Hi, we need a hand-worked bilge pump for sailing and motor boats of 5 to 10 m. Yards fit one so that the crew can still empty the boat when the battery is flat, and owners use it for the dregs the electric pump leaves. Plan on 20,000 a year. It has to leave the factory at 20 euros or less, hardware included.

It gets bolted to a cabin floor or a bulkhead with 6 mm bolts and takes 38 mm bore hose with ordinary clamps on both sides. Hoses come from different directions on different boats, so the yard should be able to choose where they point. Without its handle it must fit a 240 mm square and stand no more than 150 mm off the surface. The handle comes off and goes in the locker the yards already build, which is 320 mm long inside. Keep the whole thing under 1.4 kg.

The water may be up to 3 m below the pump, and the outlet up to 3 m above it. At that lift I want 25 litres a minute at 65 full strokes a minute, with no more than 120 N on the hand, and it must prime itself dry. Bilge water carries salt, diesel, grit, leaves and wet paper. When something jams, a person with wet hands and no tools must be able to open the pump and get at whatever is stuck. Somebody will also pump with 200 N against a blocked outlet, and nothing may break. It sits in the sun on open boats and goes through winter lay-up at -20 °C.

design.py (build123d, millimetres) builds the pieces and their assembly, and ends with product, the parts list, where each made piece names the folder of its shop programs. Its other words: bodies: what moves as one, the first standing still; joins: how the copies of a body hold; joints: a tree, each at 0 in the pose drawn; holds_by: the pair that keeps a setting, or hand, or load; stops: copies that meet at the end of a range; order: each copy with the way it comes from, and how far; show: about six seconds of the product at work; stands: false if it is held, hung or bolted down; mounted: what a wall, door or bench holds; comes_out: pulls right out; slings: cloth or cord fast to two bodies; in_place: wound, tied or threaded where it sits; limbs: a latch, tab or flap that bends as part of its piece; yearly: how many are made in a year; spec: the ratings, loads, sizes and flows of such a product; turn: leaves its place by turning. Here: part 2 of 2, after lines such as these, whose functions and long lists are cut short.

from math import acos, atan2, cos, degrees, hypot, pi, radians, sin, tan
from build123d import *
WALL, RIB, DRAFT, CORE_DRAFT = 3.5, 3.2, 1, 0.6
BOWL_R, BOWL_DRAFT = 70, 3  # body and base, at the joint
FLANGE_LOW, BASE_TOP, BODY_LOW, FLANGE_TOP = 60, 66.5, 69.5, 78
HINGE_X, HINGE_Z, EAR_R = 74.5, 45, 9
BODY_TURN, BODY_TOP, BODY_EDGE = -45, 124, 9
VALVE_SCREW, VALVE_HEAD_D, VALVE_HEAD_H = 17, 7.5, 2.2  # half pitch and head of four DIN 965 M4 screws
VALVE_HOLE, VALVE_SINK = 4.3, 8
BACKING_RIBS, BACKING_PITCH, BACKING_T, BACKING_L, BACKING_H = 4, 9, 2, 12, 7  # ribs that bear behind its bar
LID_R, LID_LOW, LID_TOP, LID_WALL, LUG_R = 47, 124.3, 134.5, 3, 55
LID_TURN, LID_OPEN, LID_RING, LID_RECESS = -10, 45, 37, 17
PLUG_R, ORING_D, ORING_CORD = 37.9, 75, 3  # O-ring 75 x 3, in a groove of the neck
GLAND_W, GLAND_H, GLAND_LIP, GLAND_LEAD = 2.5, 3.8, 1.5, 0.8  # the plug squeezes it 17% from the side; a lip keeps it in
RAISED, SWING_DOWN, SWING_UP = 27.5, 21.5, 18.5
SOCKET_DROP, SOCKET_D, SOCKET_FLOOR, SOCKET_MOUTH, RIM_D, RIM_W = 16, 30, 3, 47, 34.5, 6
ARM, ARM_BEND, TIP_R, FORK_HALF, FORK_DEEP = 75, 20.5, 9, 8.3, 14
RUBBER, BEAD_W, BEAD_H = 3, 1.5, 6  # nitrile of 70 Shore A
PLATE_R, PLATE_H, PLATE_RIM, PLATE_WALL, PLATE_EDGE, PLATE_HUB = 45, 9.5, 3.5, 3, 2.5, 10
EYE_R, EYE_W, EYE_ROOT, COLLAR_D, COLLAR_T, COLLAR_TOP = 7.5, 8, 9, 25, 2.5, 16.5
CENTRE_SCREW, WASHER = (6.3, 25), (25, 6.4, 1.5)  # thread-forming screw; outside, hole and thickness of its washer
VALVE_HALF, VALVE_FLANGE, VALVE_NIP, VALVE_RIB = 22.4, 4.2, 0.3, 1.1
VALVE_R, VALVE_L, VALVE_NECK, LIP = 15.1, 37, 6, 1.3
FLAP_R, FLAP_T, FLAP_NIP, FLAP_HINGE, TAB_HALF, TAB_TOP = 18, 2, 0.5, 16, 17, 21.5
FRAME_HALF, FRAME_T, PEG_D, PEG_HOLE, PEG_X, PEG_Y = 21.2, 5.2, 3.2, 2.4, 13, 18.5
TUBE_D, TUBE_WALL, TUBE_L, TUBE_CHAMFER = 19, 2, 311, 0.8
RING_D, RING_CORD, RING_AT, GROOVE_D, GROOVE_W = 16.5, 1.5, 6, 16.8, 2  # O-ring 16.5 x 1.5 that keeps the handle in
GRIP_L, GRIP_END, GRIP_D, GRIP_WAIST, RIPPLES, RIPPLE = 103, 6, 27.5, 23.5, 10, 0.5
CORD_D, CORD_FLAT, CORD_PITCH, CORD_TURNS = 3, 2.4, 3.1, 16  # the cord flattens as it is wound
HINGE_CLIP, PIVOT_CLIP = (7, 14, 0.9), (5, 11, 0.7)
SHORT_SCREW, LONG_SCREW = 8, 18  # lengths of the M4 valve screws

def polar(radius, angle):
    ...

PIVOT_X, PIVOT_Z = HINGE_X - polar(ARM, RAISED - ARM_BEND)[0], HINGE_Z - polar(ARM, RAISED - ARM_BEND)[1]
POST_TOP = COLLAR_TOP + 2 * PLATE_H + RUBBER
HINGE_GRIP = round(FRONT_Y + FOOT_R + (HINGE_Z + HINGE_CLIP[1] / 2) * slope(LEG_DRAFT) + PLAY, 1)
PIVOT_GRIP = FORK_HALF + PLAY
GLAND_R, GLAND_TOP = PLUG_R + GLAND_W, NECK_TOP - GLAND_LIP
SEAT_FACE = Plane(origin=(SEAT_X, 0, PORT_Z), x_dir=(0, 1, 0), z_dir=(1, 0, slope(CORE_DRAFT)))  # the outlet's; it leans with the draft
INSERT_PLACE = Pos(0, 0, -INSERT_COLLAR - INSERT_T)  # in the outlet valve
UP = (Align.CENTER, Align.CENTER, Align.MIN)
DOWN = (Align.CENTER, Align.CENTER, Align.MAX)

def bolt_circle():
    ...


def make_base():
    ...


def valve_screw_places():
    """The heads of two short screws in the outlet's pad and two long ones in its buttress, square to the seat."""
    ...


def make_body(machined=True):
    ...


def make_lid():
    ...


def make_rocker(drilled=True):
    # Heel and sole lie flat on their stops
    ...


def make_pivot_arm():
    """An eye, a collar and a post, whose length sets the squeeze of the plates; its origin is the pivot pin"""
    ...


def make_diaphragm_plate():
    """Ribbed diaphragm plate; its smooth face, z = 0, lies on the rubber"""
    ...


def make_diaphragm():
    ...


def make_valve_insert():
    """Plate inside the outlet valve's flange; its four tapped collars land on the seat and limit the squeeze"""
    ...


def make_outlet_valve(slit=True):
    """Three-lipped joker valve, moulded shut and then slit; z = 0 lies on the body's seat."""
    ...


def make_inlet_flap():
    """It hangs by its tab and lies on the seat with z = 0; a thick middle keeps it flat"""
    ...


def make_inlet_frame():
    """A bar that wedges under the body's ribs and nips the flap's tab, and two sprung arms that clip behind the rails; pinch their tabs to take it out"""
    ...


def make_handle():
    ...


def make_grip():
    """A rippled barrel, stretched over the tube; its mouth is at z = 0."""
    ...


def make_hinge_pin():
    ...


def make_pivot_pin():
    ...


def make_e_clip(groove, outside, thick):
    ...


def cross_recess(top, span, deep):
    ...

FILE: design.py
def make_flange_screw():
    """ISO 7045 M5 x 25."""
    with BuildPart() as screw:
        Cylinder(4.75, 3.7, align=UP)
        fillet(screw.edges().sort_by(Axis.Z)[-1], 2.6)
        Cylinder(2.5, 25, align=DOWN)
        add(cross_recess(3.7, 5, 2.6), mode=Mode.SUBTRACT)
    return screw.part


def make_valve_screw(length):
    """DIN 965 M4, countersunk."""
    with BuildPart() as screw:
        with BuildSketch(Plane.XZ):
            r = VALVE_HEAD_D / 2
            Polygon((0, 0), (r, 0), (r, r - 2 - VALVE_HEAD_H), (2, -VALVE_HEAD_H), (2, -length), (0, -length), align=None)
        revolve(axis=Axis.Z)
        add(cross_recess(0, 4.4, 2.2), mode=Mode.SUBTRACT)
    return screw.part

def make_centre_screw():
    """Thread-forming pan head screw 6.3 x 25"""
    d, length = CENTRE_SCREW
    with BuildPart() as screw:
        Cylinder(6, 5.2, align=UP)
        fillet(screw.edges().sort_by(Axis.Z)[-1], 2.2)
        Cylinder(d / 2, length, align=DOWN)
        chamfer(screw.edges().sort_by(Axis.Z)[0], 5, 2.5)
        add(cross_recess(5.2, 7, 3.5), mode=Mode.SUBTRACT)
    return screw.part


def make_centre_washer():
    with BuildPart() as washer:
        Cylinder(WASHER[0] / 2, WASHER[2], align=UP)
        Hole(WASHER[1] / 2)
    return washer.part


def make_flange_nut():
    """ISO 7040 M5, with a nylon insert."""
    with BuildPart() as nut:
        with BuildSketch():
            RegularPolygon(4, 6, major_radius=False)
        extrude(amount=4.7)
        Cylinder(3.75, 6.2, align=UP)
        fillet(nut.edges().sort_by(Axis.Z)[-1], 0.6)
        Cylinder(2.5, 6.2, align=UP, mode=Mode.SUBTRACT)
    return nut.part


def make_o_ring(bore, cord):
    with BuildPart() as ring:
        Torus((bore + cord) / 2, cord / 2)
    return ring.part


def make_lanyard():
    with BuildPart() as cord:
        with BuildLine():
            path = Helix(CORD_PITCH, CORD_PITCH * CORD_TURNS, (TUBE_D + CORD_FLAT) / 2)
        with BuildSketch(Plane(origin=path @ 0, x_dir=(1, 0, 0), z_dir=path % 0)):
            Ellipse(CORD_FLAT / 2, CORD_D / 2)
        sweep(is_frenet=True)
    return cord.part


# Where the groups stand
BODY = Rot(0, 0, BODY_TURN)
ROCKER = Pos(HINGE_X, 0, HINGE_Z) * Rot(0, -RAISED, 0)
HANDLE = ROCKER * Pos(SOCKET_FLOOR, 0, -SOCKET_DROP) * Rot(0, 90, 0)
PIVOT = Pos(PIVOT_X, 0, PIVOT_Z)
HINGE = Pos(HINGE_X, 0, HINGE_Z)
OUTLET = BODY * SEAT_FACE.location
INLET = BODY * Rot(0, 0, 180) * SEAT_FACE.location * Rot(0, 180, 0)
IN_COUNTERSINK = Pos(0, 0, VALVE_HEAD_H + 2 - VALVE_SINK / 2)

if __name__ == "__main__":
    plate, screw, nut = make_diaphragm_plate(), make_flange_screw(), make_flange_nut()
    hinge_clip, pivot_clip = make_e_clip(*HINGE_CLIP), make_e_clip(*PIVOT_CLIP)
    short_screw, long_screw = make_valve_screw(SHORT_SCREW), make_valve_screw(LONG_SCREW)
    assembly = Compound(children=[
        Location() * make_base(),  # Base-1
        BODY * make_body(),  # Body-1
        Rot(0, 0, LID_TURN) * make_lid(),  # Lid-1
        Pos(0, 0, GLAND_TOP - GLAND_H / 2) * make_o_ring(ORING_D, ORING_CORD),  # Lid seal-1
        Location() * make_diaphragm(),  # Diaphragm-1
        PIVOT * Pos(0, 0, COLLAR_TOP + PLATE_H) * Rot(180, 0, 0) * plate,  # Diaphragm plate-1
        PIVOT * Pos(0, 0, COLLAR_TOP + PLATE_H + RUBBER) * plate,  # Diaphragm plate-2
        PIVOT * make_pivot_arm(),  # Pivot arm-1
        PIVOT * Pos(0, 0, POST_TOP) * make_centre_washer(),  # Centre washer-1
        PIVOT * Pos(0, 0, POST_TOP + WASHER[2]) * make_centre_screw(),  # Centre screw-1
        ROCKER * make_rocker(),  # Rocker-1
        HINGE * Rot(90, 0, 0) * make_hinge_pin(),  # Hinge pin-1
        *[HINGE * Rot(side * 90, 0, 0) * Pos(0, 0, HINGE_GRIP) * Rot(0, 0, -side * 120) * hinge_clip for side in (1, -1)],  # Hinge clip
        PIVOT * Rot(90, 0, 0) * make_pivot_pin(),  # Pivot pin-1
        *[PIVOT * Rot(side * 90, 0, 0) * Pos(0, 0, PIVOT_GRIP) * pivot_clip for side in (1, -1)],  # Pivot clip
        OUTLET * make_outlet_valve(),  # Outlet valve-1
        OUTLET * INSERT_PLACE * make_valve_insert(),  # Valve insert-1
        *[BODY * place * IN_COUNTERSINK * short_screw for place in valve_screw_places()[:2]],  # Short valve screw
        *[BODY * place * IN_COUNTERSINK * long_screw for place in valve_screw_places()[2:]],  # Long valve screw
        INLET * make_inlet_flap(),  # Inlet flap-1
        INLET * make_inlet_frame(),  # Inlet frame-1
        *[Pos(0, 0, FLANGE_TOP) * place * screw for place in bolt_circle()],  # Flange screw
        *[Pos(0, 0, FLANGE_LOW) * place * Rot(180, 0, 30) * nut for place in bolt_circle()],  # Flange nut
        HANDLE * make_handle(),  # Handle-1
        HANDLE * Pos(0, 0, RING_AT) * make_o_ring(RING_D, RING_CORD),  # Handle ring-1
        HANDLE * Pos(0, 0, TUBE_L + GRIP_END - GRIP_L) * make_grip(),  # Grip-1
        HANDLE * Pos(0, 0, SOCKET_MOUTH - SOCKET_FLOOR + CORD_PITCH / 2) * make_lanyard(),  # Lanyard-1
    ])


def point(place, x=0, y=0, z=0):
    return list((place * Pos(x, y, z)).position)


def way(place, x=0, y=0, z=0):
    return list((place * Pos(x, y, z)).position - place.position)


def copies(name, count):
    return [f"{name}-{k + 1}" for k in range(count)]


def valve_screw(length):
    return {"bought": f"DIN 965 countersunk screw M4x{length}, A4, with sealing patch", "material": "stainless steel 316", "finish": "stainless steel",
            "threads": [{"male": True, "d": 4, "pitch": 0.7, "from": [0, 0, -VALVE_HEAD_H], "to": [0, 0, -length]}]}


def stroke(start, end, valves):
    """One stroke of the handle: the valves open as it starts and shut as it ends, and the plates stay level."""
    shut = dict.fromkeys(valves, 0)
    steps = ((0.8 * start + 0.2 * end, valves, 0.2), (0.2 * start + 0.8 * end, valves, 0.6), (end, shut, 0.2))
    return [{"move": {"pump": angle, "pivot": angle, **state}, "seconds": share * abs(end - start) / 24, "steady": True} for angle, state, share in steps]


FLAP_OPEN, LIP_OPEN = 25, 14
SUCTION, DELIVERY = {"flap": FLAP_OPEN}, {"right lip": LIP_OPEN, "left lip": LIP_OPEN}
HEAD_BAR = 0.3  # 3 m of water
AREA = pi * ((PLATE_R + BOWL_R - WALL) / 2) ** 2  # the 51 mm stroke sweeps 0.5 litre
THRUST = HEAD_BAR / 10 * AREA  # 290 N, or 82 N in the middle of the grip
FULL_FORCE, BLOCKED_BAR = 200, 0.73  # an arm's full force on the grip, and what it raises against a blocked outlet
STAINLESS = {"material": "stainless steel 316", "finish": "stainless steel"}
ALONG_HANDLE = way(ROCKER, 1)
ABOVE, BELOW = [0, 0, 1], [0, 0, -1]

product = {
    "name": "Manual diaphragm bilge pump",
    "yearly": 20000,
    "pieces": {
        "Base": {"folder": "base", "material": "PP-GF30", "finish": "white plastic"},
        "Body": {"folder": "body", "material": "PP", "finish": "white plastic"},  # PP impact copolymer, UV-stabilised, tough to -20 C
        "Lid": {"folder": "lid", "material": "PP", "finish": "white plastic"},  # PP impact copolymer, the body's resin
        "Diaphragm": {"folder": "diaphragm", "material": "rubber NBR", "finish": "black rubber"},
        "Diaphragm plate": {"folder": "diaphragm_plate", "material": "acetal (POM)", "finish": "black plastic"},
        "Pivot arm": {"folder": "pivot_arm", "material": "PA6-GF30", "finish": "black plastic"},
        "Rocker": {"folder": "rocker", "material": "PA6-GF30", "finish": "black plastic"},
        "Hinge pin": {"folder": "hinge_pin", **STAINLESS},
        "Pivot pin": {"folder": "pivot_pin", **STAINLESS},
        "Outlet valve": {"folder": "outlet_valve", "material": "rubber NBR", "finish": "black rubber"},
        "Valve insert": {"folder": "valve_insert", **STAINLESS},
        "Inlet flap": {"folder": "inlet_flap", "material": "rubber NBR", "finish": "black rubber"},
        "Inlet frame": {"folder": "inlet_frame", "material": "acetal (POM)", "finish": "black plastic"},
        "Handle": {"folder": "handle", "material": "stainless steel 316", "finish": "polished stainless steel"},
        "Grip": {"folder": "grip", "material": "TPE", "finish": "black plastic"},
        "Lid seal": {"bought": f"ORING {ORING_D}x{ORING_CORD}, 50 Shore A, silicone greased", "material": "rubber NBR"},
        "Handle ring": {"bought": f"ORING {RING_D}x{RING_CORD}", "material": "rubber NBR"},
        "Centre screw": {"bought": "TAPPING {}x{}".format(*CENTRE_SCREW), **STAINLESS},
        "Centre washer": {"bought": f"large or penny washer M6, {WASHER[0]} x {WASHER[2]}, stainless steel A4", **STAINLESS},
        "Hinge clip": {"bought": f"DIN6799 {HINGE_CLIP[0]}", **STAINLESS},
        "Pivot clip": {"bought": f"DIN6799 {PIVOT_CLIP[0]}", **STAINLESS},
        "Flange screw": {"bought": "ISO7045 M5x25", **STAINLESS},
        "Flange nut": {"bought": "ISO7040 M5", **STAINLESS},
        "Short valve screw": valve_screw(SHORT_SCREW),
        "Long valve screw": valve_screw(LONG_SCREW),
        "Lanyard": {"bought": "braided polyester cord 3 mm, 1.1 m", "material": "cord", "finish": "white fabric", "grams": 7},
    },
    "bodies": {
        "frame": ["Base-1"],
        "rocker": ["Rocker-1", "Pivot pin-1", *copies("Pivot clip", 2)],
        "plunger": ["Pivot arm-1", *copies("Diaphragm plate", 2), "Centre washer-1", "Centre screw-1"],
        "handle": ["Handle-1", "Handle ring-1", "Grip-1", "Lanyard-1"],
        "lid": ["Lid-1"],
    },
    "joins": [["Outlet valve-1", "Valve insert-1", "overmould"], ["Grip-1", "Handle-1", "press"], ["Inlet flap-1", "Inlet frame-1", "press"],
              ["Inlet frame-1", "Body-1", "snap"], ["Lid seal-1", "Body-1", "press"], *[[nut, "Base-1", "press"] for nut in copies("Flange nut", 8)],
              ["Lanyard-1", "Handle-1", "tie"]],

    "joints": [
        {"name": "pump", "type": "hinge", "on": "frame", "moves": "rocker", "at": point(HINGE), "axis": [0, -1, 0],
         "range": [-SWING_DOWN, SWING_UP], "holds_by": "hand"},
        # Nothing stops the pivot: the diaphragm keeps the plates level, so that it follows the pump joint
        {"name": "pivot", "type": "hinge", "on": "rocker", "moves": "plunger", "at": point(PIVOT), "axis": [0, 1, 0], "range": [-SWING_DOWN, SWING_UP]},
        {"name": "stow", "type": "slide", "on": "rocker", "moves": "handle", "at": point(HANDLE), "axis": ALONG_HANDLE,
         "range": [0, SOCKET_MOUTH - SOCKET_FLOOR + 5], "comes_out": True, "holds_by": ["Handle ring-1", "Rocker-1"]},
        # A bayonet: the lid pulls out at the end of the range
        {"name": "lid", "type": "hinge", "on": "frame", "moves": "lid", "at": [0, 0, LID_TOP], "axis": ABOVE, "range": [0, LID_OPEN],
         "holds_by": ["Lid seal-1", "Lid-1"]},
    ],
    "stops": [{"joint": "pump", "at": -SWING_DOWN, "between": ["Rocker-1", "Base-1"]},
              {"joint": "pump", "at": SWING_UP, "between": ["Rocker-1", "Base-1"]},
              {"joint": "lid", "at": 0, "between": ["Lid-1", "Body-1"]}],
    "slings": [["Diaphragm-1", "frame", "plunger"]],  # rubber that is clamped to both and rolls between them; it is no stop
    "limbs": [
        {"name": "flap", "of": "Inlet flap-1", "box": [[-FRAME_HALF, -FRAME_HALF, -1], [FRAME_HALF, FLAP_HINGE - 1, 10]],
         "at": point(INLET, 0, FLAP_HINGE - 1, FLAP_T / 2), "axis": way(INLET, -1), "range": [0, FLAP_OPEN]},
        {"name": "right lip", "of": "Outlet valve-1", "box": [[0, 0, VALVE_L / 2], [VALVE_HALF, VALVE_HALF, VALVE_L + 1]],
         "at": point(OUTLET, VALVE_R, 0, VALVE_L / 2), "axis": ABOVE, "range": [0, LIP_OPEN]},
        {"name": "left lip", "of": "Outlet valve-1", "box": [[-VALVE_HALF, 0, VALVE_L / 2], [0, VALVE_HALF, VALVE_L + 1]],
         "at": point(OUTLET, -VALVE_R, 0, VALVE_L / 2), "axis": BELOW, "range": [0, LIP_OPEN]},
    ],

    "order": [
        {"put": ["Base-1"]},
        {"put": copies("Flange nut", 8), "from": BELOW, "travel": 65},
        {"put": ["Rocker-1"], "from": [1, 0, 0], "travel": 120},
        {"put": ["Hinge pin-1"], "from": [0, -1, 0], "travel": 105},
        {"put": copies("Hinge clip", 2), "from": way(Rot(0, -60, 0), 1), "travel": 12},
        {"put": ["Pivot arm-1"], "from": ABOVE, "travel": 40},
        {"put": ["Pivot pin-1"], "from": [0, -1, 0], "travel": 26},
        {"put": copies("Pivot clip", 2), "from": [-1, 0, 0], "travel": 12},
        {"put": ["Diaphragm plate-1"], "from": ABOVE, "travel": 50},
        {"put": ["Diaphragm-1"], "from": ABOVE, "travel": 50},
        {"put": ["Diaphragm plate-2"], "from": ABOVE, "travel": 40},
        {"put": ["Centre washer-1"], "from": ABOVE, "travel": 10},
        {"put": ["Centre screw-1"], "from": ABOVE, "travel": 30},
        {"group": "top", "steps": [
            {"put": ["Body-1"]},
            # The valve comes moulded round its insert
            {"group": "outlet", "steps": [{"put": ["Valve insert-1"]}, {"put": ["Outlet valve-1"], "from": way(OUTLET, z=1), "travel": 10}]},
            {"put": ["@outlet"], "path": [way(OUTLET, z=-VALVE_L - 5), [0, 0, -60]]},
            {"put": copies("Short valve screw", 2) + copies("Long valve screw", 2), "from": way(OUTLET, z=1), "travel": 50},
        ]},
        {"put": ["@top"], "from": ABOVE, "travel": 40},
        {"put": copies("Flange screw", 8), "from": ABOVE, "travel": 60},
        {"group": "inlet", "steps": [{"put": ["Inlet frame-1"]}, {"put": ["Inlet flap-1"], "from": way(INLET, z=-1), "travel": 10}]},
        # Through the lid's opening and up behind the ribs; then the arms swing home
        {"put": ["@inlet"], "turn": {"at": point(INLET, 0, FLAP_HINGE, FRAME_T), "axis": way(INLET, -1), "angle": 4},
         "path": [way(INLET, y=-BACKING_H - 1), way(INLET, y=BACKING_H, z=45), [0, 0, 60]]},
        {"put": ["Lid seal-1"], "from": ABOVE, "travel": 20},
        {"put": ["Lid-1"], "turn": {"at": [0, 0, LID_TOP], "axis": ABOVE, "angle": LID_OPEN}, "from": ABOVE, "travel": 20},
        {"group": "lever", "steps": [{"put": ["Handle-1"]}, {"put": ["Handle ring-1"], "from": way(ROCKER, -1), "travel": 10},
                                     {"put": ["Grip-1"], "from": ALONG_HANDLE, "travel": GRIP_L}, {"put": ["Lanyard-1"], "in_place": "wound"}]},
        {"put": ["@lever"], "from": ALONG_HANDLE, "travel": 50},
    ],
    "show": [*stroke(0, SWING_UP, SUCTION), *stroke(SWING_UP, -SWING_DOWN, DELIVERY), *stroke(-SWING_DOWN, SWING_UP, SUCTION),
             *stroke(SWING_UP, -SWING_DOWN, DELIVERY), *stroke(-SWING_DOWN, 0, SUCTION)],
    "spec": {
        "flows": [{"of": "water", "bar": HEAD_BAR, "in": point(INLET, 0, 0, -20), "out": point(OUTLET, *polar(12.5, 20), 24),
                   "open": {**SUCTION, **DELIVERY}, "shut": {"flap": 0, "right lip": 0, "left lip": 0}}],
        "work": [{"drive": "pump", "by": "arm", "out": "pump", "travel": SWING_UP + SWING_DOWN, "newtons": round(THRUST * ARM)}],
        "loads": [{"in": "Body-1", "bar": BLOCKED_BAR}, {"joint": "pump", "newtons": FULL_FORCE},
                  {"on": "Diaphragm plate-1", "newtons": round(BLOCKED_BAR / 10 * AREA), "way": BELOW},  # delivery against a blocked outlet
                  {"on": "Diaphragm plate-2", "newtons": round(THRUST), "way": ABOVE}],  # suction from 3 m
        "grams": 1210,
    },
    "stands": False,
    "mounted": ["Base-1"],
}
